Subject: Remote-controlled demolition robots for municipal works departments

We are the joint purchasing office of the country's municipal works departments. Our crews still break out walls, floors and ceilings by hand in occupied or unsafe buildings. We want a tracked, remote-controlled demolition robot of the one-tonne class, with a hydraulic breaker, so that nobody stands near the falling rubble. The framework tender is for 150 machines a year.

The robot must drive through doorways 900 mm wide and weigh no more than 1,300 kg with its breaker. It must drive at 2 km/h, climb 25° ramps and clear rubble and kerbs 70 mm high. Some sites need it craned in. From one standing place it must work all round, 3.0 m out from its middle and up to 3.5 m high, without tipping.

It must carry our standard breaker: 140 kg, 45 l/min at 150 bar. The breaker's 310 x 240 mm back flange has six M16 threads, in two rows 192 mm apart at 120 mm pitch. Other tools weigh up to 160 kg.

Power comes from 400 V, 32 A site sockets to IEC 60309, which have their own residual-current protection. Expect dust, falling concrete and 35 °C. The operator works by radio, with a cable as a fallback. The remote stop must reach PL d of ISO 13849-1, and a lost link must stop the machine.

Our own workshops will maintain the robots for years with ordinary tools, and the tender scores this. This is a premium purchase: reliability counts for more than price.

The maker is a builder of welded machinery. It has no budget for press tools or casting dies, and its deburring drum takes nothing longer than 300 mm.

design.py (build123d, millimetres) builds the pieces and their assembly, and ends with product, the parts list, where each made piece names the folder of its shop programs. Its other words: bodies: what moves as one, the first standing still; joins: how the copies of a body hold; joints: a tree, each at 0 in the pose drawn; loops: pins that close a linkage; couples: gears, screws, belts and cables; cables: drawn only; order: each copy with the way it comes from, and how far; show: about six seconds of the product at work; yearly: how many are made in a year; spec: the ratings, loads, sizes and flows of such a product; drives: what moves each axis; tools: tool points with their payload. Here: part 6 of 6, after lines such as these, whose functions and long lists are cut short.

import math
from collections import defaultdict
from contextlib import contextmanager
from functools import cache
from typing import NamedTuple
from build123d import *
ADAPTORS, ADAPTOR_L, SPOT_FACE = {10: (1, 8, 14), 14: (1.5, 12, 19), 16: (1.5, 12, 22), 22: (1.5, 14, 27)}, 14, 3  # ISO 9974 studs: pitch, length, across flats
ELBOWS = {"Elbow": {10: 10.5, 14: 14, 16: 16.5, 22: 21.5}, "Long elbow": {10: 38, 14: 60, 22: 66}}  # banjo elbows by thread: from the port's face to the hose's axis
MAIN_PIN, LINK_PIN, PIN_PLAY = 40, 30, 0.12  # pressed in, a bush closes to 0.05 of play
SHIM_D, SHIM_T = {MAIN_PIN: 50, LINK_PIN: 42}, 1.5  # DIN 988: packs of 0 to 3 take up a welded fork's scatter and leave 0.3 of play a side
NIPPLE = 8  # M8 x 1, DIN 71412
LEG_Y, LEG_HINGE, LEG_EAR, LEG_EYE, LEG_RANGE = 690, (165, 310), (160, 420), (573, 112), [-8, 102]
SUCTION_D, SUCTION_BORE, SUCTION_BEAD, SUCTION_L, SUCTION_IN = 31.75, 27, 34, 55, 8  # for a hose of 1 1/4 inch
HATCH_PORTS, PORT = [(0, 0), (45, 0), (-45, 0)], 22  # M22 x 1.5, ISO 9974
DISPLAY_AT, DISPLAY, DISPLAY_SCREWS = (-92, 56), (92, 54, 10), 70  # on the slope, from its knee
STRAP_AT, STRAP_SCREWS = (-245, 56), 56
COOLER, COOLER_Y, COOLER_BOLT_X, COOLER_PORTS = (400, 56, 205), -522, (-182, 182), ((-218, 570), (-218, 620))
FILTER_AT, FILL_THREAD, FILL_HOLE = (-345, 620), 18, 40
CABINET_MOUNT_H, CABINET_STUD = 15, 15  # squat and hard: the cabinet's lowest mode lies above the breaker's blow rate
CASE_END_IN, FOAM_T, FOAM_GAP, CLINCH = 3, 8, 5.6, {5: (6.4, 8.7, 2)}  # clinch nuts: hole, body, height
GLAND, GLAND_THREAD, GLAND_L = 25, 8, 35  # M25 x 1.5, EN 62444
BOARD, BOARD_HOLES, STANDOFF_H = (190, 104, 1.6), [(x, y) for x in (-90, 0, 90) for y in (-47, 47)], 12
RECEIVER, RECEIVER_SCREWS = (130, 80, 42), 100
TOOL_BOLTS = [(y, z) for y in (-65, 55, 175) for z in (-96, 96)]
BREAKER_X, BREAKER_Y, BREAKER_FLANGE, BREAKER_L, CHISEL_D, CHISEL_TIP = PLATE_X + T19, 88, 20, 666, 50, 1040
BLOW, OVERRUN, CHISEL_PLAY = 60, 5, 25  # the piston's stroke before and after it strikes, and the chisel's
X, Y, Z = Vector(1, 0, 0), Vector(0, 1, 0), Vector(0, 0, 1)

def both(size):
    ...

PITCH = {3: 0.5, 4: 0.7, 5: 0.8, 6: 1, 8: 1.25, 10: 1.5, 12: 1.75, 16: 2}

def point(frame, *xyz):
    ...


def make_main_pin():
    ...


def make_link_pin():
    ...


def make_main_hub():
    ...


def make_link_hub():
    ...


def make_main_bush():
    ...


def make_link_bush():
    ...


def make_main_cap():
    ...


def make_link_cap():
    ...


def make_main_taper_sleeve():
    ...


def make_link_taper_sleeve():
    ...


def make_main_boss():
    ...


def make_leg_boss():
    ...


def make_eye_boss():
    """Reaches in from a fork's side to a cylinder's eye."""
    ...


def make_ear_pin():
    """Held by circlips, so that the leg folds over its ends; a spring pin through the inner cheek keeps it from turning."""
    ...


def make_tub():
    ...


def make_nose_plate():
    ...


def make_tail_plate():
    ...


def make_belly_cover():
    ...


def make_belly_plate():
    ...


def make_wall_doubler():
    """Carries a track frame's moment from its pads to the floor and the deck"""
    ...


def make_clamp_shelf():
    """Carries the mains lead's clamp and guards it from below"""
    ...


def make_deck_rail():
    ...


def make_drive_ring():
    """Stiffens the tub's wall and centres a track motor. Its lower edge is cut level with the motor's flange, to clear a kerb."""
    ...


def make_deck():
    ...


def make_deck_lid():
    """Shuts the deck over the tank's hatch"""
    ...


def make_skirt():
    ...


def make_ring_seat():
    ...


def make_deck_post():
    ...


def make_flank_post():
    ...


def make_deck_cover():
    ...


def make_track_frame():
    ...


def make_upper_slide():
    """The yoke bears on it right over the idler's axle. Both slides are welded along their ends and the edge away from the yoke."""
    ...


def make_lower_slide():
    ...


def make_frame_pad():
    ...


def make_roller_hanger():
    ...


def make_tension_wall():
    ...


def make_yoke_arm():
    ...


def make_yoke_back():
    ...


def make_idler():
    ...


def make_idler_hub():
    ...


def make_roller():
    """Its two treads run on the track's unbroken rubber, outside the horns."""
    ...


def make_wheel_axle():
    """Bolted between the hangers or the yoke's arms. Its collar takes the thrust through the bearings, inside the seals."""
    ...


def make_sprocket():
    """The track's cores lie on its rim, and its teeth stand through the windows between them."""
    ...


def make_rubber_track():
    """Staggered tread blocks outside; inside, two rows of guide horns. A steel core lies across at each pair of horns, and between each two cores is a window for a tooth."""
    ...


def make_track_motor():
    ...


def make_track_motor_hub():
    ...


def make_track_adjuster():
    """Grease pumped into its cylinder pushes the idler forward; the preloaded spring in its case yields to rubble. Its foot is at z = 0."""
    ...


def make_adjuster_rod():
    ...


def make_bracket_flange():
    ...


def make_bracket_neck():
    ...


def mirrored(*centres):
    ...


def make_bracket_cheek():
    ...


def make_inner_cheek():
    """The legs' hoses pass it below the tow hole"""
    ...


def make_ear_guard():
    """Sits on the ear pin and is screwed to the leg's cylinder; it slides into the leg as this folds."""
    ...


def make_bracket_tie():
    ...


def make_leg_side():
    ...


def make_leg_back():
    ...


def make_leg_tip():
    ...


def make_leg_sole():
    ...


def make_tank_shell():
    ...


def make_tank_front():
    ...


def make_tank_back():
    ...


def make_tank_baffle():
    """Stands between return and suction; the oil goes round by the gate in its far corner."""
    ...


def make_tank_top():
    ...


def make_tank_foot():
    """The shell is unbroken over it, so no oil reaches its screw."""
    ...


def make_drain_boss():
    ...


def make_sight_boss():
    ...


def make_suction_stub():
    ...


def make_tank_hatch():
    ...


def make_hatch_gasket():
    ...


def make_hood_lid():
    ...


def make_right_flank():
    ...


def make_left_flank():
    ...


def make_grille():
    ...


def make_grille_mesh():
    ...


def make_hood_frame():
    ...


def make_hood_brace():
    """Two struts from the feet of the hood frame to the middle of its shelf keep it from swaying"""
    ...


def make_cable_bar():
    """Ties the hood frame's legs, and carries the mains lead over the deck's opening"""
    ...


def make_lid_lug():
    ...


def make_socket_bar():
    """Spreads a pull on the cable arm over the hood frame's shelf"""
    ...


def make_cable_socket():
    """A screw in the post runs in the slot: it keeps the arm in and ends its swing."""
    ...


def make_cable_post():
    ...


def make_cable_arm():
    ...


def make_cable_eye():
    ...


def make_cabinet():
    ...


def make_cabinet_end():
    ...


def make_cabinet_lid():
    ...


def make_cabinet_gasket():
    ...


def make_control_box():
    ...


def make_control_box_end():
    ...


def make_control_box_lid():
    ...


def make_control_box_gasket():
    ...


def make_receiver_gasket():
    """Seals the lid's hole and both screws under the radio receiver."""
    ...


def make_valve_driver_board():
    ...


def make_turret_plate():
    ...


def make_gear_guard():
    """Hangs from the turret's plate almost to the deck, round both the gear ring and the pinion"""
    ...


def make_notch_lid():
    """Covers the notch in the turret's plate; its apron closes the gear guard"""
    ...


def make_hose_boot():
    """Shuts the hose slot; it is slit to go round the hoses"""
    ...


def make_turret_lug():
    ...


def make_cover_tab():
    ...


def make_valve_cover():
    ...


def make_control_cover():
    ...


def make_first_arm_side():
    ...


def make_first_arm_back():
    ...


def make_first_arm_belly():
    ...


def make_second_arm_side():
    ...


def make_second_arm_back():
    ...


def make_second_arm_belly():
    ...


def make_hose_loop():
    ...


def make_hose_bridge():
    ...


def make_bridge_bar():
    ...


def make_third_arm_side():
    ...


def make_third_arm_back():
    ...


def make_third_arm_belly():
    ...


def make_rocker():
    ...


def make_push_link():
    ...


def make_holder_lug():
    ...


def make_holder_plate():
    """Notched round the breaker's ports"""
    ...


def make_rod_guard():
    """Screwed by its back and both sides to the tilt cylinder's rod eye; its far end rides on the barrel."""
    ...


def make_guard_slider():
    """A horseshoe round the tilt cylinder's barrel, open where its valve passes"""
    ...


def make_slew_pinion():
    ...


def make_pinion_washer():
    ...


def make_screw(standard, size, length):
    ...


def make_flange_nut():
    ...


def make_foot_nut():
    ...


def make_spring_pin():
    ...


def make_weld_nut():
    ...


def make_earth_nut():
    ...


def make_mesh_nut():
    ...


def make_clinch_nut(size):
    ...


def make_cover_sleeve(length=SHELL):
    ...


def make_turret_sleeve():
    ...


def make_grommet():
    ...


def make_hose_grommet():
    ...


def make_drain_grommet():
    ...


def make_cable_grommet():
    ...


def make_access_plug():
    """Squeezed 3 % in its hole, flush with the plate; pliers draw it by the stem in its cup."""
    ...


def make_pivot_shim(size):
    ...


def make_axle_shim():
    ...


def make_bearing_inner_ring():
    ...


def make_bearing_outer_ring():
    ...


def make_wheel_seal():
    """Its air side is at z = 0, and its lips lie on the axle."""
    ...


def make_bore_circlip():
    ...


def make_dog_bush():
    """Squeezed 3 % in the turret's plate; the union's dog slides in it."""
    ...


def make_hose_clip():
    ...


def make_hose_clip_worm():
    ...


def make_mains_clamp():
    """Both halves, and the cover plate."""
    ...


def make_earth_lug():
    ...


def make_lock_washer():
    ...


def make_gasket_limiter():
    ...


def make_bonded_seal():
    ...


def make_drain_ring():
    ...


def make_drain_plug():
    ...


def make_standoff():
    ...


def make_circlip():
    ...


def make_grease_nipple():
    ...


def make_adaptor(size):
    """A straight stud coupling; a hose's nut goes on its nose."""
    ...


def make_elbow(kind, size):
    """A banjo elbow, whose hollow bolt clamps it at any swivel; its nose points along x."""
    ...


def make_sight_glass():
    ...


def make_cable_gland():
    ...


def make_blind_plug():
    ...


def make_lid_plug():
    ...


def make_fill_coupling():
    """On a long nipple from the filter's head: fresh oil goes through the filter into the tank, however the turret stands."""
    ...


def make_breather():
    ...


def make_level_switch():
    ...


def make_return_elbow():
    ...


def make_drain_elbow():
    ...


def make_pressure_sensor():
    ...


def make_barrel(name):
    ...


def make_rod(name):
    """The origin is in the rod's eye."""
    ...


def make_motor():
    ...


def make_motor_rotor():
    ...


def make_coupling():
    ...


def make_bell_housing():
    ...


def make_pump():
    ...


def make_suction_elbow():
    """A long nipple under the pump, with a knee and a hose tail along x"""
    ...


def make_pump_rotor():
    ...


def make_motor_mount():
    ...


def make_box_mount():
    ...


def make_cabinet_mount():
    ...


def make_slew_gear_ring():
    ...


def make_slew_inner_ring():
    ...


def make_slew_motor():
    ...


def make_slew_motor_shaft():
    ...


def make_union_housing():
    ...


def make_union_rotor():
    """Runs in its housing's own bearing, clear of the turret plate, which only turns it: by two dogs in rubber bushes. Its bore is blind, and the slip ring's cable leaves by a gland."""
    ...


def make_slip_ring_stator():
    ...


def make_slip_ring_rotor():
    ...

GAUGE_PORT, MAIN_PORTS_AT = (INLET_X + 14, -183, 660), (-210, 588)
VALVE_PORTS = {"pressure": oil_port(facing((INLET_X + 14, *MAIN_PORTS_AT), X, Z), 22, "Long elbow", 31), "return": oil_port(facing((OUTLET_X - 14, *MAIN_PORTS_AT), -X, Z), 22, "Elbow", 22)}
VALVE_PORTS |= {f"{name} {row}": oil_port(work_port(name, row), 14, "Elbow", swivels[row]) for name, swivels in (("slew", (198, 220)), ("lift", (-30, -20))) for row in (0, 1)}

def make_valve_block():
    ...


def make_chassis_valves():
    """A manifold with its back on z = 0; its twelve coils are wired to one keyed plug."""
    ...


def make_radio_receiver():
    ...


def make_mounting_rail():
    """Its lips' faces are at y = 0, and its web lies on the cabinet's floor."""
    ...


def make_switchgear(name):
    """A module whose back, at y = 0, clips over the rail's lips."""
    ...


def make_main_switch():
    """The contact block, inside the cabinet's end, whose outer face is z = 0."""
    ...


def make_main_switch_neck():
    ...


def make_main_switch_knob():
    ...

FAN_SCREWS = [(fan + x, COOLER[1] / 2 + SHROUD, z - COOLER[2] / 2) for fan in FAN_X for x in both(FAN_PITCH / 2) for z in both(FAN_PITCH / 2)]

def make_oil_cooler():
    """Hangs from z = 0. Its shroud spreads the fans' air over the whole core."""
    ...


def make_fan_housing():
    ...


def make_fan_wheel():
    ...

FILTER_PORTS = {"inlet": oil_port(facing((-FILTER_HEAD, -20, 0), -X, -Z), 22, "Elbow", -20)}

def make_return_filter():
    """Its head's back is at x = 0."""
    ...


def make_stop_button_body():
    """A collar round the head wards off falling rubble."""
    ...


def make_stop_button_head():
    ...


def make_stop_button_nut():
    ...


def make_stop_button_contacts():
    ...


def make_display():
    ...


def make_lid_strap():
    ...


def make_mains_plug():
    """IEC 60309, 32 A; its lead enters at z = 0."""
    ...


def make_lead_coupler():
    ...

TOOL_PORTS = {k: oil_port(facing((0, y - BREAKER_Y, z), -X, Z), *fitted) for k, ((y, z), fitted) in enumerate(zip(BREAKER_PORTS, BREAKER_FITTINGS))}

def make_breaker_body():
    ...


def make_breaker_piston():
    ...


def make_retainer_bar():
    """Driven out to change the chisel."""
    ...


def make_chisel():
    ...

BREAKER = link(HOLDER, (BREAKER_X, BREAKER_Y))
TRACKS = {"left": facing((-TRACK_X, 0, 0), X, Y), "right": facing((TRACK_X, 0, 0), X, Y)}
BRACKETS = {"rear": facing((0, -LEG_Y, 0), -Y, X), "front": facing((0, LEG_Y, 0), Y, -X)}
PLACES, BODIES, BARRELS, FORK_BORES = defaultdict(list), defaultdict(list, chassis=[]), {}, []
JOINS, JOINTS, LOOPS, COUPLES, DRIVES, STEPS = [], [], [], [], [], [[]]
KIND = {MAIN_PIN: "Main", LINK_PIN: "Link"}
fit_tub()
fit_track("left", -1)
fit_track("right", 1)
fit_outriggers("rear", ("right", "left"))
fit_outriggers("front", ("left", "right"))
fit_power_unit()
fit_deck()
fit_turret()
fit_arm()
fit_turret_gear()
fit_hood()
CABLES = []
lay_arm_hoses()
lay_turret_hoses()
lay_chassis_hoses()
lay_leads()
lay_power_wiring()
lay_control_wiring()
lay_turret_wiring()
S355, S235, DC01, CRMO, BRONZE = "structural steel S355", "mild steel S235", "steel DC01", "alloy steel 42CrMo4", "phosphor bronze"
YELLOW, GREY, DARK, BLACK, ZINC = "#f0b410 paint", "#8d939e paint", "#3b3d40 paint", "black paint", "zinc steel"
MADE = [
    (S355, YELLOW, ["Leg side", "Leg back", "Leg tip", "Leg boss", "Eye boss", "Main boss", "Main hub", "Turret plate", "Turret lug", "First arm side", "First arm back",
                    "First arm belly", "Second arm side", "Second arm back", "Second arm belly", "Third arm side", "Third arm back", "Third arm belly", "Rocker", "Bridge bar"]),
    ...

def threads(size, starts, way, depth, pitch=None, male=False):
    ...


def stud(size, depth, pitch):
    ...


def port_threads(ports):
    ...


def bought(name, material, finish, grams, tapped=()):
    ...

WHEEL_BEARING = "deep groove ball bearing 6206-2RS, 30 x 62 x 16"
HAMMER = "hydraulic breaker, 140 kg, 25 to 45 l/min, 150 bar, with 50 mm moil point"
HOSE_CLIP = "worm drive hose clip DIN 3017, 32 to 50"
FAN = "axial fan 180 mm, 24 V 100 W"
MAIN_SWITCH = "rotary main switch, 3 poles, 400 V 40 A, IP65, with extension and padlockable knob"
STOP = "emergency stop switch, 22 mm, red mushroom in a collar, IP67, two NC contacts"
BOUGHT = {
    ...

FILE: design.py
    "Valve block": bought("proportional valve block, 6 sections, load sensing, 60 l/min, relief at 180 bar, reach, lift and dipper sections limited to 130 bar, tool section limited to 150 bar and 45 l/min, 24 V 0.8 A coils", "cast iron", DARK, 25000,
                          threads(12, [GAUGE_PORT], -X, 12, 1.5) + port_threads(VALVE_PORTS)),
    "Pressure sensor": bought("pressure sensor 250 bar, M12x1.5, 0.5 to 4.5 V", "stainless steel", "stainless steel", 80, stud(12, 10, 1.5)),
    "Radio receiver": bought("radio receiver with CAN, cable control and two monitored stop contacts, PL d, IP67, 24 V 2 W", "pa6", "black plastic", 400, threads(5, mirrored((RECEIVER_SCREWS / 2, 0)), Z, 10)),
    "Oil cooler": bought("two-pass oil cooler 400 x 205 x 56 with shroud and elbows, 5 kW at 33 K", "aluminium", BLACK, 5700, threads(8, [(x, 0, 0) for x in COOLER_BOLT_X], -Z, 16) + threads(6, FAN_SCREWS, -Y, 14)),
    "Fan housing": bought(FAN, "pa6", "black plastic", 900),
    "Fan wheel": bought(FAN, "pa6", "black plastic", 150),
    "Return filter": bought("spin-on return filter 60 l/min, 10 micron, with bypass", "aluminium", "white paint", 1200,
                            threads(8, [(0, y, 0) for y in both(22)], -X, 16) + threads(FILL_THREAD, [(0, 0, 0)], -X, 14, 1.5) + port_threads(FILTER_PORTS)),
    "Fill coupling": bought("hydraulic quick coupling ISO 16028 size 12 on a long nipple M18x1.5, with dust cap", "steel", ZINC, 320, stud(FILL_THREAD, 12, 1.5)),
    "Hose clip": bought(HOSE_CLIP, "stainless steel", "stainless steel", 11) | {"flexible": True},
    "Hose clip worm": bought(HOSE_CLIP, "stainless steel", "stainless steel", 10),
    "Motor breaker": bought("motor circuit breaker 400 V 32 A, for 35 mm rail", "pa6", "grey plastic", 950),
    "Contactor": bought("contactor 400 V 32 A AC-3 with mirror contact, 24 V coil, for 35 mm rail", "pa6", "grey plastic", 550),
    "Soft starter": bought("soft starter 400 V 15 kW with bypass, overload and thermistor trip, phase sequence monitor, 24 V run and reset input, for 35 mm rail", "pa6", "dark grey plastic", 800),
    "Control breaker": bought("miniature circuit breaker, two poles, 400 V C4, for 35 mm rail", "pa6", "grey plastic", 230),
    "Safety relay": bought("two-channel safety relay 24 V, monitored reset, three contacts of 6 A, for 35 mm rail", "pa6", "yellow plastic", 200),
    "Power supply": bought("power supply 400 V to 24 V 480 W, 20 A, with fused outputs, for 35 mm rail", "aluminium", "aluminium", 1000),
    "Terminal strip": bought("terminal block, 9 ways on two decks, for 35 mm rail", "pa6", "grey plastic", 130),
    "Main switch": bought(MAIN_SWITCH, "pa6", "grey plastic", 170),
    "Main switch neck": bought(MAIN_SWITCH, "pa6", "black plastic", 70, stud(GLAND, 15, 1.5)),
    "Main switch knob": bought(MAIN_SWITCH, "pa6", "#7a1712 plastic", 50),
    "Lid plug": bought("panel socket M25x1.5 with keyed plug, 8 poles, IP67", "pa6", "black plastic", 35, stud(GLAND, GLAND_THREAD, 1.5)),
    "Mounting rail": bought("top-hat rail EN 60715 35 x 7.5, 370 long, unplated", S235, GREY, 130),
    "Mains clamp": bought("clamp DIN 3015 group 3 with cover plate, for a 17 mm cable", "pa6", "black plastic", 75),
    "Stop button body": bought(STOP, "pa6", "black plastic", 30, stud(22, 13, 1.5)),
    "Stop button head": bought(STOP, "pa6", "#7a1712 plastic", 14),
    "Stop button nut": bought(STOP, "pa6", "grey plastic", 4, threads(22, [(0, 0, 0)], -Z, 6, 1.5)),
    "Stop button contacts": bought(STOP, "pa6", "grey plastic", 28),
    "Display": bought("hour meter and status display, CAN, 24 V 1 W", "pc", "light grey plastic", 70, threads(5, mirrored((DISPLAY_SCREWS / 2, 0)), Z, 8.5)),
    "Lid strap": bought("strap handle 80, M5 inserts", "pa6", "black plastic", 25, threads(5, [(0, y) for y in both(STRAP_SCREWS / 2)], Z, 10)),
    "Cable gland": bought("cable gland M25x1.5 with strain relief, IP68, for cables to 17 mm, insert to suit", "pa6", "black plastic", 18, stud(GLAND, GLAND_THREAD, 1.5)),
    "Blind plug": bought("blind plug M25x1.5 with vent membrane", "pa6", "black plastic", 8, stud(GLAND, GLAND_THREAD, 1.5)),
    "Breaker body": bought(HAMMER, "steel", "#b8923a paint", 125200, threads(16, [(0, y - BREAKER_Y, z) for y, z in TOOL_BOLTS], X, BREAKER_FLANGE) + port_threads(TOOL_PORTS)),
    "Breaker piston": bought(HAMMER, "hardened steel", "steel", 4100),
    "Retainer bar": bought(HAMMER, "hardened steel", "blackened steel", 615),
    "Chisel": bought(HAMMER, "hardened steel", "blackened steel", 8750),
    "Grease nipple": bought("cone-head grease nipple M8x1", ZINC, ZINC, 4.4, stud(NIPPLE, 5.5, 1)),
    "Bearing inner ring": bought(WHEEL_BEARING, "hardened steel", "steel", 80),
    "Bearing outer ring": bought(WHEEL_BEARING, "hardened steel", "steel", 120),
    "Wheel seal": bought("rotary shaft seal 30 x 62 x 7, type AS, nbr", "rubber", "black rubber", 22),
    "Bore circlip": bought("bore circlip DIN 472 62 x 2, groove 65 x 2.15", "spring steel", "blackened spring steel", 12) | {"flexible": True},
    **{f"{kind} shim": bought(f"shim ring {size} x {SHIM_D[size]} x {SHIM_T}, steel, DIN 988", "steel", "steel", 8) for size, kind in KIND.items()},
    "Axle shim": bought("shim ring 17 x 30 x 1.5, steel", "steel", "steel", 5.6),
    **{f"Adaptor M{size}": bought(f"hydraulic stud coupling ISO 8434-1, M{size}x{pitch}, with sealing ring, 315 bar", "steel", ZINC, grams, stud(size, length, pitch))
       for (size, (pitch, length, _)), grams in zip(ADAPTORS.items(), (18, 33, 40, 62))},
    **{f"{kind} M{size}": bought(f"hydraulic banjo {kind.lower()} ISO 8434-1, M{size}x{ADAPTORS[size][0]}, with sealing ring, 315 bar", "steel", ZINC, grams, stud(size, ADAPTORS[size][1], ADAPTORS[size][0]))
       for kind, masses in zip(ELBOWS, ((44, 85, 120, 185), (78, 175, 320))) for size, grams in zip(ELBOWS[kind], masses)},
    "Sight glass": bought("oil sight glass M22x1.5, with sealing ring", "brass", "brass", 45, stud(PORT, 9, 1.5)),
    "Access plug": bought("rubber blanking plug for a 20 mm hole", "rubber", "black rubber", 4),
    "Cable grommet": bought("push-in grommet, hole 25, cable 17", "rubber", "black rubber", 4),
    "Cabinet mount": bought("rubber mount 50 x 15, 70 Shore A, two M10 studs", "rubber", "black rubber", 105,
                            stud(10, CABINET_STUD, PITCH[10]) + threads(10, [Z * CABINET_MOUNT_H], Z, CABINET_STUD, male=True)),
    "Circlip": bought("shaft circlip DIN 471 30 x 1.5, groove 28.6 x 1.6", "spring steel", "blackened spring steel", 3.2) | {"flexible": True},
    "Main taper sleeve": bought("slit taper clamping sleeve for a 40 mm expander pin", "spring steel", ZINC, 25),
    "Link taper sleeve": bought("slit taper clamping sleeve for a 30 mm expander pin", "spring steel", ZINC, 19),
    "Spring pin": bought("slotted spring pin ISO 8752 5 x 50, heavy duty", "spring steel", "blackened spring steel", 4.8),
    "Mains plug": bought("mains plug IEC 60309, 400 V 32 A, 3P+N+E", "pa6", "dark grey plastic", 260),
    "Lead coupler": bought("in-line plug and socket for the control lead, 7 poles, IP67", "pa6", "dark grey plastic", 60),
    "Cover sleeve": bought("flanged compression sleeve for M8, 4.1 long", "steel", ZINC, 2.7),
    "Turret sleeve": bought("flanged compression sleeve for M8, 4.6 long", "steel", ZINC, 2.8),
    "Grommet": bought("push-in grommet, hole 12, cable 9", "rubber", "black rubber", 1),
    "Hose grommet": bought("push-in grommet, hole 44, bore 36", "rubber", "black rubber", 10),
    "Drain grommet": bought("push-in grommet, hole 28, bore 20", "rubber", "black rubber", 9),
    "Earth lug": bought("ring terminal lug M6, DIN 46234", "copper", "tin", 2),
    "Lock washer": bought("toothed lock washer M6, DIN 6798 A", "spring steel", ZINC, 0.3),
    "Earth stud": {"bought": "ISO7380 M6x10"},
    "Main earth stud": {"bought": "ISO7380 M6x16"},
    "Earth nut": {"bought": "ISO4032 M6"},
    "Mesh nut": {"bought": "ISO4032 M6"},
    **{f"Clinch nut M{size}": {"bought": f"CLINCH M{size}"} for size in CLINCH},
    "Weld nut": {"bought": "ISO4032 M10"},  # unplated
    "Flange nut": {"bought": "ISO4032 M12"},
    "Foot nut": {"bought": "ISO4032 M10"},
    "Standoff": {"bought": f"STANDOFF M3x{STANDOFF_H}"},
}
# Every screw and nut goes on with medium thread locker.
SCREWS = {name: {"bought": f"{standard} {name.split()[-1]}"} for name in PLACES
          for word, standard in (("Bolt M", "ISO4017"), ("Cap screw M", "ISO4762"), ("Screw M", "ISO7380")) if name.startswith(word)}


def copies(name, piece):
    return [place * piece for place in PLACES[name]]


if __name__ == "__main__":
    assembly = Compound(children=[
        *copies("Tub", make_tub()),  # Tub
        *copies("Belly plate", make_belly_plate()),  # Belly plate
        *copies("Tail plate", make_tail_plate()),  # Tail plate
        *copies("Nose plate", make_nose_plate()),  # Nose plate
        *copies("Wall doubler", make_wall_doubler()),  # Wall doubler
        *copies("Deck rail", make_deck_rail()),  # Deck rail
        *copies("Drive ring", make_drive_ring()),  # Drive ring
        *copies("Weld nut", make_weld_nut()),  # Weld nut
        *copies("Clamp shelf", make_clamp_shelf()),  # Clamp shelf
        *copies("Cable gland", make_cable_gland()),  # Cable gland
        *copies("Mains clamp", make_mains_clamp()),  # Mains clamp
        *copies("Cap screw M6x50", make_screw("ISO4762", 6, 50)),  # Cap screw M6x50
        *copies("Track frame", make_track_frame()),  # Track frame
        *copies("Frame pad", make_frame_pad()),  # Frame pad
        *copies("Roller hanger", make_roller_hanger()),  # Roller hanger
        *copies("Upper slide", make_upper_slide()),  # Upper slide
        *copies("Lower slide", make_lower_slide()),  # Lower slide
        *copies("Tension wall", make_tension_wall()),  # Tension wall
        *copies("Roller", make_roller()),  # Roller
        *copies("Bearing outer ring", make_bearing_outer_ring()),  # Bearing outer ring
        *copies("Bearing inner ring", make_bearing_inner_ring()),  # Bearing inner ring
        *copies("Bore circlip", make_bore_circlip()),  # Bore circlip
        *copies("Wheel axle", make_wheel_axle()),  # Wheel axle
        *copies("Wheel seal", make_wheel_seal()),  # Wheel seal
        *copies("Axle shim", make_axle_shim()),  # Axle shim
        *copies("Link bush", make_link_bush()),  # Link bush
        *copies("Link shim", make_pivot_shim(LINK_PIN)),  # Link shim
        *copies("Link taper sleeve", make_link_taper_sleeve()),  # Link taper sleeve
        *copies("Link cap", make_link_cap()),  # Link cap
        *copies("Bolt M12x25", make_screw("ISO4017", 12, 25)),  # Bolt M12x25
        *copies("Yoke back", make_yoke_back()),  # Yoke back
        *copies("Yoke arm", make_yoke_arm()),  # Yoke arm
        *copies("Track adjuster", make_track_adjuster()),  # Track adjuster
        *copies("Adjuster rod", make_adjuster_rod()),  # Adjuster rod
        *copies("Idler hub", make_idler_hub()),  # Idler hub
        *copies("Idler", make_idler()),  # Idler
        *copies("Bolt M12x35", make_screw("ISO4017", 12, 35)),  # Bolt M12x35
        *copies("Bolt M16x35", make_screw("ISO4017", 16, 35)),  # Bolt M16x35
        *copies("Track motor", make_track_motor()),  # Track motor
        *copies("Track motor hub", make_track_motor_hub()),  # Track motor hub
        *copies("Bolt M10x30", make_screw("ISO4017", 10, 30)),  # Bolt M10x30
        *copies("Cap screw M10x25", make_screw("ISO4762", 10, 25)),  # Cap screw M10x25
        *copies("Sprocket", make_sprocket()),  # Sprocket
        *copies("Bolt M10x35", make_screw("ISO4017", 10, 35)),  # Bolt M10x35
        *copies("Rubber track", make_rubber_track()),  # Rubber track
        *copies("Bracket neck", make_bracket_neck()),  # Bracket neck
        *copies("Bracket flange", make_bracket_flange()),  # Bracket flange
        *copies("Inner cheek", make_inner_cheek()),  # Inner cheek
        *copies("Bracket tie", make_bracket_tie()),  # Bracket tie
        *copies("Bracket cheek", make_bracket_cheek()),  # Bracket cheek
        *copies("Link hub", make_link_hub()),  # Link hub
        *copies("Grease nipple", make_grease_nipple()),  # Grease nipple
        *copies("Hose grommet", make_hose_grommet()),  # Hose grommet
        *copies("Leg cylinder", make_barrel("Leg")),  # Leg cylinder
        *copies("Leg rod", make_rod("Leg")),  # Leg rod
        *copies("Ear guard", make_ear_guard()),  # Ear guard
        *copies("Ear pin", make_ear_pin()),  # Ear pin
        *copies("Spring pin", make_spring_pin()),  # Spring pin
        *copies("Circlip", make_circlip()),  # Circlip

        *copies("Screw M6x10", make_screw("ISO7380", 6, 10)),  # Screw M6x10
        *copies("Leg back", make_leg_back()),  # Leg back
        *copies("Leg tip", make_leg_tip()),  # Leg tip
        *copies("Leg side", make_leg_side()),  # Leg side
        *copies("Leg boss", make_leg_boss()),  # Leg boss
        *copies("Eye boss", make_eye_boss()),  # Eye boss
        *copies("Leg sole", make_leg_sole()),  # Leg sole
        *copies("Link pin", make_link_pin()),  # Link pin
        *copies("Bolt M16x30", make_screw("ISO4017", 16, 30)),  # Bolt M16x30
        *copies("Chassis valves", make_chassis_valves()),  # Chassis valves
        *copies("Adaptor M10", make_adaptor(10)),  # Adaptor M10
        *copies("Adaptor M14", make_adaptor(14)),  # Adaptor M14
        *copies("Adaptor M16", make_adaptor(16)),  # Adaptor M16
        *copies("Adaptor M22", make_adaptor(22)),  # Adaptor M22
        *copies("Elbow M10", make_elbow("Elbow", 10)),  # Elbow M10
        *copies("Elbow M14", make_elbow("Elbow", 14)),  # Elbow M14
        *copies("Elbow M16", make_elbow("Elbow", 16)),  # Elbow M16
        *copies("Elbow M22", make_elbow("Elbow", 22)),  # Elbow M22
        *copies("Long elbow M10", make_elbow("Long elbow", 10)),  # Long elbow M10
        *copies("Long elbow M14", make_elbow("Long elbow", 14)),  # Long elbow M14
        *copies("Long elbow M22", make_elbow("Long elbow", 22)),  # Long elbow M22
        *copies("Cap screw M8x60", make_screw("ISO4762", 8, 60)),  # Cap screw M8x60
        *copies("Motor", make_motor()),  # Motor
        *copies("Motor rotor", make_motor_rotor()),  # Motor rotor
        *copies("Coupling", make_coupling()),  # Coupling
        *copies("Bell housing", make_bell_housing()),  # Bell housing
        *copies("Bolt M12x45", make_screw("ISO4017", 12, 45)),  # Bolt M12x45
        *copies("Flange nut", make_flange_nut()),  # Flange nut
        *copies("Pump", make_pump()),  # Pump
        *copies("Pump rotor", make_pump_rotor()),  # Pump rotor
        *copies("Suction elbow", make_suction_elbow()),  # Suction elbow
        *copies("Bolt M12x30", make_screw("ISO4017", 12, 30)),  # Bolt M12x30
        *copies("Motor mount", make_motor_mount()),  # Motor mount
        *copies("Foot nut", make_foot_nut()),  # Foot nut
        *copies("Hose clip", make_hose_clip()),  # Hose clip
        *copies("Hose clip worm", make_hose_clip_worm()),  # Hose clip worm
        *copies("Screw M10x16", make_screw("ISO7380", 10, 16)),  # Screw M10x16
        *copies("Tank shell", make_tank_shell()),  # Tank shell
        *copies("Tank back", make_tank_back()),  # Tank back
        *copies("Tank front", make_tank_front()),  # Tank front
        *copies("Tank baffle", make_tank_baffle()),  # Tank baffle
        *copies("Tank foot", make_tank_foot()),  # Tank foot
        *copies("Drain boss", make_drain_boss()),  # Drain boss
        *copies("Sight boss", make_sight_boss()),  # Sight boss
        *copies("Sight glass", make_sight_glass()),  # Sight glass
        *copies("Suction stub", make_suction_stub()),  # Suction stub
        *copies("Tank top", make_tank_top()),  # Tank top
        *copies("Hatch gasket", make_hatch_gasket()),  # Hatch gasket
        *copies("Gasket limiter", make_gasket_limiter()),  # Gasket limiter
        *copies("Tank hatch", make_tank_hatch()),  # Tank hatch
        *copies("Bonded seal", make_bonded_seal()),  # Bonded seal
        *copies("Bolt M6x20", make_screw("ISO4017", 6, 20)),  # Bolt M6x20
        *copies("Drain ring", make_drain_ring()),  # Drain ring
        *copies("Drain plug", make_drain_plug()),  # Drain plug
        *copies("Breather", make_breather()),  # Breather
        *copies("Level switch", make_level_switch()),  # Level switch
        *copies("Return elbow", make_return_elbow()),  # Return elbow
        *copies("Drain elbow", make_drain_elbow()),  # Drain elbow
        *copies("Deck", make_deck()),  # Deck
        *copies("Skirt", make_skirt()),  # Skirt
        *copies("Ring seat", make_ring_seat()),  # Ring seat
        *copies("Deck post", make_deck_post()),  # Deck post
        *copies("Deck lid", make_deck_lid()),  # Deck lid
        *copies("Union housing", make_union_housing()),  # Union housing
        *copies("Union rotor", make_union_rotor()),  # Union rotor
        *copies("Slip ring stator", make_slip_ring_stator()),  # Slip ring stator
        *copies("Slip ring rotor", make_slip_ring_rotor()),  # Slip ring rotor
        *copies("Screw M5x10", make_screw("ISO7380", 5, 10)),  # Screw M5x10
        *copies("Bolt M8x20", make_screw("ISO4017", 8, 20)),  # Bolt M8x20
        *copies("Belly cover", make_belly_cover()),  # Belly cover
        *copies("Screw M10x20", make_screw("ISO7380", 10, 20)),  # Screw M10x20
        *copies("Slew gear ring", make_slew_gear_ring()),  # Slew gear ring
        *copies("Slew inner ring", make_slew_inner_ring()),  # Slew inner ring
        *copies("Cap screw M12x40", make_screw("ISO4762", 12, 40)),  # Cap screw M12x40
        *copies("Lock washer", make_lock_washer()),  # Lock washer
        *copies("Earth lug", make_earth_lug()),  # Earth lug
        *copies("Earth stud", make_screw("ISO7380", 6, 10)),  # Earth stud
        *copies("Deck cover", make_deck_cover()),  # Deck cover
        *copies("Cover sleeve", make_cover_sleeve()),  # Cover sleeve
        *copies("Screw M8x16", make_screw("ISO7380", 8, 16)),  # Screw M8x16
        *copies("Turret plate", make_turret_plate()),  # Turret plate
        *copies("Turret lug", make_turret_lug()),  # Turret lug
        *copies("Main boss", make_main_boss()),  # Main boss
        *copies("Cover tab", make_cover_tab()),  # Cover tab
        *copies("Gear guard", make_gear_guard()),  # Gear guard
        *copies("Access plug", make_access_plug()),  # Access plug
        *copies("Hose boot", make_hose_boot()),  # Hose boot
        *copies("Drain grommet", make_drain_grommet()),  # Drain grommet
        *copies("Notch lid", make_notch_lid()),  # Notch lid
        *copies("Slew motor", make_slew_motor()),  # Slew motor
        *copies("Slew motor shaft", make_slew_motor_shaft()),  # Slew motor shaft
        *copies("Cap screw M12x30", make_screw("ISO4762", 12, 30)),  # Cap screw M12x30
        *copies("Slew pinion", make_slew_pinion()),  # Slew pinion
        *copies("Pinion washer", make_pinion_washer()),  # Pinion washer
        *copies("Dog bush", make_dog_bush()),  # Dog bush
        *copies("First arm side", make_first_arm_side()),  # First arm side
        *copies("First arm belly", make_first_arm_belly()),  # First arm belly
        *copies("First arm back", make_first_arm_back()),  # First arm back
        *copies("Main hub", make_main_hub()),  # Main hub
        *copies("Main bush", make_main_bush()),  # Main bush
        *copies("Main shim", make_pivot_shim(MAIN_PIN)),  # Main shim
        *copies("Main pin", make_main_pin()),  # Main pin
        *copies("Main taper sleeve", make_main_taper_sleeve()),  # Main taper sleeve
        *copies("Main cap", make_main_cap()),  # Main cap
        *copies("Reach cylinder", make_barrel("Reach")),  # Reach cylinder
        *copies("Reach rod", make_rod("Reach")),  # Reach rod
        *copies("Second arm side", make_second_arm_side()),  # Second arm side
        *copies("Second arm belly", make_second_arm_belly()),  # Second arm belly
        *copies("Second arm back", make_second_arm_back()),  # Second arm back
        *copies("Bridge bar", make_bridge_bar()),  # Bridge bar
        *copies("Hose loop", make_hose_loop()),  # Hose loop
        *copies("Hose bridge", make_hose_bridge()),  # Hose bridge
        *copies("Lift cylinder", make_barrel("Lift")),  # Lift cylinder
        *copies("Lift rod", make_rod("Lift")),  # Lift rod
        *copies("Third arm side", make_third_arm_side()),  # Third arm side
        *copies("Third arm belly", make_third_arm_belly()),  # Third arm belly
        *copies("Third arm back", make_third_arm_back()),  # Third arm back
        *copies("Dipper cylinder", make_barrel("Dipper")),  # Dipper cylinder
        *copies("Dipper rod", make_rod("Dipper")),  # Dipper rod
        *copies("Tilt cylinder", make_barrel("Tilt")),  # Tilt cylinder
        *copies("Tilt rod", make_rod("Tilt")),  # Tilt rod
        *copies("Guard slider", make_guard_slider()),  # Guard slider
        *copies("Rod guard", make_rod_guard()),  # Rod guard
        *copies("Screw M5x12", make_screw("ISO7380", 5, 12)),  # Screw M5x12
        *copies("Rocker", make_rocker()),  # Rocker
        *copies("Push link", make_push_link()),  # Push link
        *copies("Holder plate", make_holder_plate()),  # Holder plate
        *copies("Holder lug", make_holder_lug()),  # Holder lug
        *copies("Breaker body", make_breaker_body()),  # Breaker body
        *copies("Breaker piston", make_breaker_piston()),  # Breaker piston
        *copies("Chisel", make_chisel()),  # Chisel
        *copies("Retainer bar", make_retainer_bar()),  # Retainer bar
        *copies("Valve block", make_valve_block()),  # Valve block
        *copies("Bolt M8x25", make_screw("ISO4017", 8, 25)),  # Bolt M8x25
        *copies("Pressure sensor", make_pressure_sensor()),  # Pressure sensor
        *copies("Box mount", make_box_mount()),  # Box mount
        *copies("Control box", make_control_box()),  # Control box
        *copies("Clinch nut M5", make_clinch_nut(5)),  # Clinch nut M5
        *copies("Control box end", make_control_box_end()),  # Control box end
        *copies("Standoff", make_standoff()),  # Standoff
        *copies("Blind plug", make_blind_plug()),  # Blind plug
        *copies("Valve driver board", make_valve_driver_board()),  # Valve driver board
        *copies("Screw M3x6", make_screw("ISO7380", 3, 6)),  # Screw M3x6
        *copies("Control box lid", make_control_box_lid()),  # Control box lid
        *copies("Control box gasket", make_control_box_gasket()),  # Control box gasket
        *copies("Receiver gasket", make_receiver_gasket()),  # Receiver gasket
        *copies("Radio receiver", make_radio_receiver()),  # Radio receiver
        *copies("Screw M5x8", make_screw("ISO7380", 5, 8)),  # Screw M5x8
        *copies("Valve cover", make_valve_cover()),  # Valve cover
        *copies("Turret sleeve", make_turret_sleeve()),  # Turret sleeve
        *copies("Control cover", make_control_cover()),  # Control cover
        *copies("Hood frame", make_hood_frame()),  # Hood frame
        *copies("Hood brace", make_hood_brace()),  # Hood brace
        *copies("Cable bar", make_cable_bar()),  # Cable bar
        *copies("Cable grommet", make_cable_grommet()),  # Cable grommet
        *copies("Cabinet mount", make_cabinet_mount()),  # Cabinet mount
        *copies("Flank post", make_flank_post()),  # Flank post
        *copies("Lid lug", make_lid_lug()),  # Lid lug
        *copies("Socket bar", make_socket_bar()),  # Socket bar
        *copies("Cable socket", make_cable_socket()),  # Cable socket
        *copies("Oil cooler", make_oil_cooler()),  # Oil cooler
        *copies("Bolt M8x16", make_screw("ISO4017", 8, 16)),  # Bolt M8x16
        *copies("Fan housing", make_fan_housing()),  # Fan housing
        *copies("Fan wheel", make_fan_wheel()),  # Fan wheel
        *copies("Return filter", make_return_filter()),  # Return filter
        *copies("Fill coupling", make_fill_coupling()),  # Fill coupling
        *copies("Cabinet", make_cabinet()),  # Cabinet
        *copies("Cabinet end", make_cabinet_end()),  # Cabinet end
        *copies("Mounting rail", make_mounting_rail()),  # Mounting rail
        *copies("Main earth stud", make_screw("ISO7380", 6, 16)),  # Main earth stud
        *copies("Earth nut", make_earth_nut()),  # Earth nut
        *copies("Lid plug", make_lid_plug()),  # Lid plug
        *copies("Main switch neck", make_main_switch_neck()),  # Main switch neck
        *copies("Main switch knob", make_main_switch_knob()),  # Main switch knob
        *copies("Main switch", make_main_switch()),  # Main switch
        *copies("Motor breaker", make_switchgear("Motor breaker")),  # Motor breaker
        *copies("Contactor", make_switchgear("Contactor")),  # Contactor
        *copies("Soft starter", make_switchgear("Soft starter")),  # Soft starter
        *copies("Power supply", make_switchgear("Power supply")),  # Power supply
        *copies("Control breaker", make_switchgear("Control breaker")),  # Control breaker
        *copies("Safety relay", make_switchgear("Safety relay")),  # Safety relay
        *copies("Terminal strip", make_switchgear("Terminal strip")),  # Terminal strip
        *copies("Screw M6x12", make_screw("ISO7380", 6, 12)),  # Screw M6x12
        *copies("Cabinet lid", make_cabinet_lid()),  # Cabinet lid
        *copies("Cabinet gasket", make_cabinet_gasket()),  # Cabinet gasket
        *copies("Hood lid", make_hood_lid()),  # Hood lid
        *copies("Stop button body", make_stop_button_body()),  # Stop button body
        *copies("Stop button head", make_stop_button_head()),  # Stop button head
        *copies("Stop button nut", make_stop_button_nut()),  # Stop button nut
        *copies("Stop button contacts", make_stop_button_contacts()),  # Stop button contacts
        *copies("Display", make_display()),  # Display
        *copies("Lid strap", make_lid_strap()),  # Lid strap
        *copies("Bolt M8x12", make_screw("ISO4017", 8, 12)),  # Bolt M8x12
        *copies("Left flank", make_left_flank()),  # Left flank
        *copies("Right flank", make_right_flank()),  # Right flank
        *copies("Grille", make_grille()),  # Grille
        *copies("Grille mesh", make_grille_mesh()),  # Grille mesh
        *copies("Screw M6x16", make_screw("ISO7380", 6, 16)),  # Screw M6x16
        *copies("Mesh nut", make_mesh_nut()),  # Mesh nut
        *copies("Bolt M10x20", make_screw("ISO4017", 10, 20)),  # Bolt M10x20
        *copies("Grommet", make_grommet()),  # Grommet
        *copies("Cable arm", make_cable_arm()),  # Cable arm
        *copies("Cable post", make_cable_post()),  # Cable post
        *copies("Cable eye", make_cable_eye()),  # Cable eye
        *copies("Cap screw M6x16", make_screw("ISO4762", 6, 16)),  # Cap screw M6x16
        *copies("Mains plug", make_mains_plug()),  # Mains plug
        *copies("Lead coupler", make_lead_coupler()),  # Lead coupler
    ])


def arm_to(*angles):
    return dict(zip(("A1 slew", "A2 first arm", "A3 second arm", "A4 third arm", "A5 tool tilt"), angles))


def legs_to(angle):
    return {f"{end} {side} leg": angle for end in BRACKETS for side in TRACKS}


HAMMERING = [{"move": {"chisel": -CHISEL_PLAY, "blow": -OVERRUN}, "seconds": 0.2}, *[{"move": {"blow": -OVERRUN - lift}, "seconds": 0.1} for lift in (BLOW, 0) * 3],
             {"move": {"chisel": 0, "blow": 0}, "seconds": 0.1}]

product = {
    "name": "Remote-controlled demolition robot",
    "yearly": 150,
    "pieces": {**{name: {"folder": name.lower().replace(" ", "_"), "material": material, "finish": finish}
                  for material, finish, names in MADE for name in names}, **BOUGHT, **SCREWS},
    "bodies": BODIES,
    "joins": JOINS,
    "joints": JOINTS,
    "loops": LOOPS,
    "couples": COUPLES,
    "drives": DRIVES,
    "tools": [{"on": "Holder plate-1", "at": point(BREAKER, 300, 0), "payload_kg": 20}],  # with the 140 kg breaker as drawn: the heaviest tool, 160 kg
    # 400 V, 31 A, from a site socket with its own residual-current breaker: plug, 17 mm lead, main switch, motor breaker, contactor, soft starter, 17 mm cable to the 28 A motor and its thermistors.
    # Earth: the cores of both cables go to the main stud, which is bonded to the deck; the power supply and the cabinet's lid go to a second stud.
    # 24 V, 20 A, from the power supply behind its 4 A control breaker, shared out on the terminal strip: two fans 8.3 A (4 mm leads), valve coils 9.6 A, and 1.2 A for boards, relay, contactor and starter.
    # 5 V, 0.5 A, from each board's converter: controller, CAN transceiver and a sensor (4 mm lead): the pressure on the turret, the oil's level and temperature in the cabinet.
    # Each board drives 12 coils of 0.8 A, six at most at once, through a 12 mm harness: the turret's board the valve block, the cabinet's the valves of both tracks and of each leg.
    # CAN joins both boards, the receiver, the stroke sensors, the display (4 mm) and the control lead (9 mm); a 9 mm cable and the slip ring carry it, 24 V, the coils' supply and the stop channels.
    # Stop: each of the safety relay's two channels runs through a contact of the hood's button (5 mm lead) and one of the receiver, which opens at the operator's stop or a lost link, by radio or by lead.
    # The relay's three contacts feed the contactor and each board's coils, so every stop ends both the pump and the valves' current.
    # Start: only the operator's start button makes the cabinet's board pulse the relay's reset, through the contactor's mirror contact, and then give the soft starter its run signal.
    # Oil goes in at the fill coupling, on the level with the rods drawn in, up to the sight glass in the nose. Hot oil takes the run signal away, and so does the float, 80 lower, after 5 s.
    # Hoses are compact wire braid, SAE 100R17, 210 bar: those of 10, 12, 14, 16 and 20 mm are DN 5, 6, 8, 10 and 12. Those of 8 mm are DN 4, SAE 100R8; the suction hose is SAE 100R4.
    # Case and brake of each track motor, and of the slew motor through the rotor, drain into the union's top gallery, and that into the tank, past neither valve, filter nor cooler (12 mm hoses).
    # Track and slew brakes are sprung, and the oil that drives their motors lifts them. The joints have no encoders: the ends of the strokes are the stops.
    # Only A3, which two cylinders move, is ended by the controller, from their stroke sensors (4 mm leads to the turret board's bus plug).
    "cables": CABLES,
    "order": STEPS[0],
    "show": [
        {"move": {**legs_to(LEG_RANGE[1]), "left track": 180, "right track": 180}, "seconds": 1.6},
        {"move": {**legs_to(0), **arm_to(0, 10, 5, 62, -40)}, "seconds": 2.1},
        *HAMMERING,
        {"move": arm_to(75, -12, -6, 36, -62), "seconds": 2.2},
        *HAMMERING,
        {"move": arm_to(0, 0, 0, 0, 0), "seconds": 2.1},
    ],
    "spec": {"grams": 1130000, "volts": 400, "watts": 16500,
             "flows": [{"of": "oil", "bar": 0.1, "in": point(PLACES["Return elbow"][0], 0, -10, 17), "out": point(PLACES["Suction stub"][0], 0, 0, SUCTION_L - 3), "bore": 12}]},  # the tank only: hoses and bought units carry the 180 bar
}
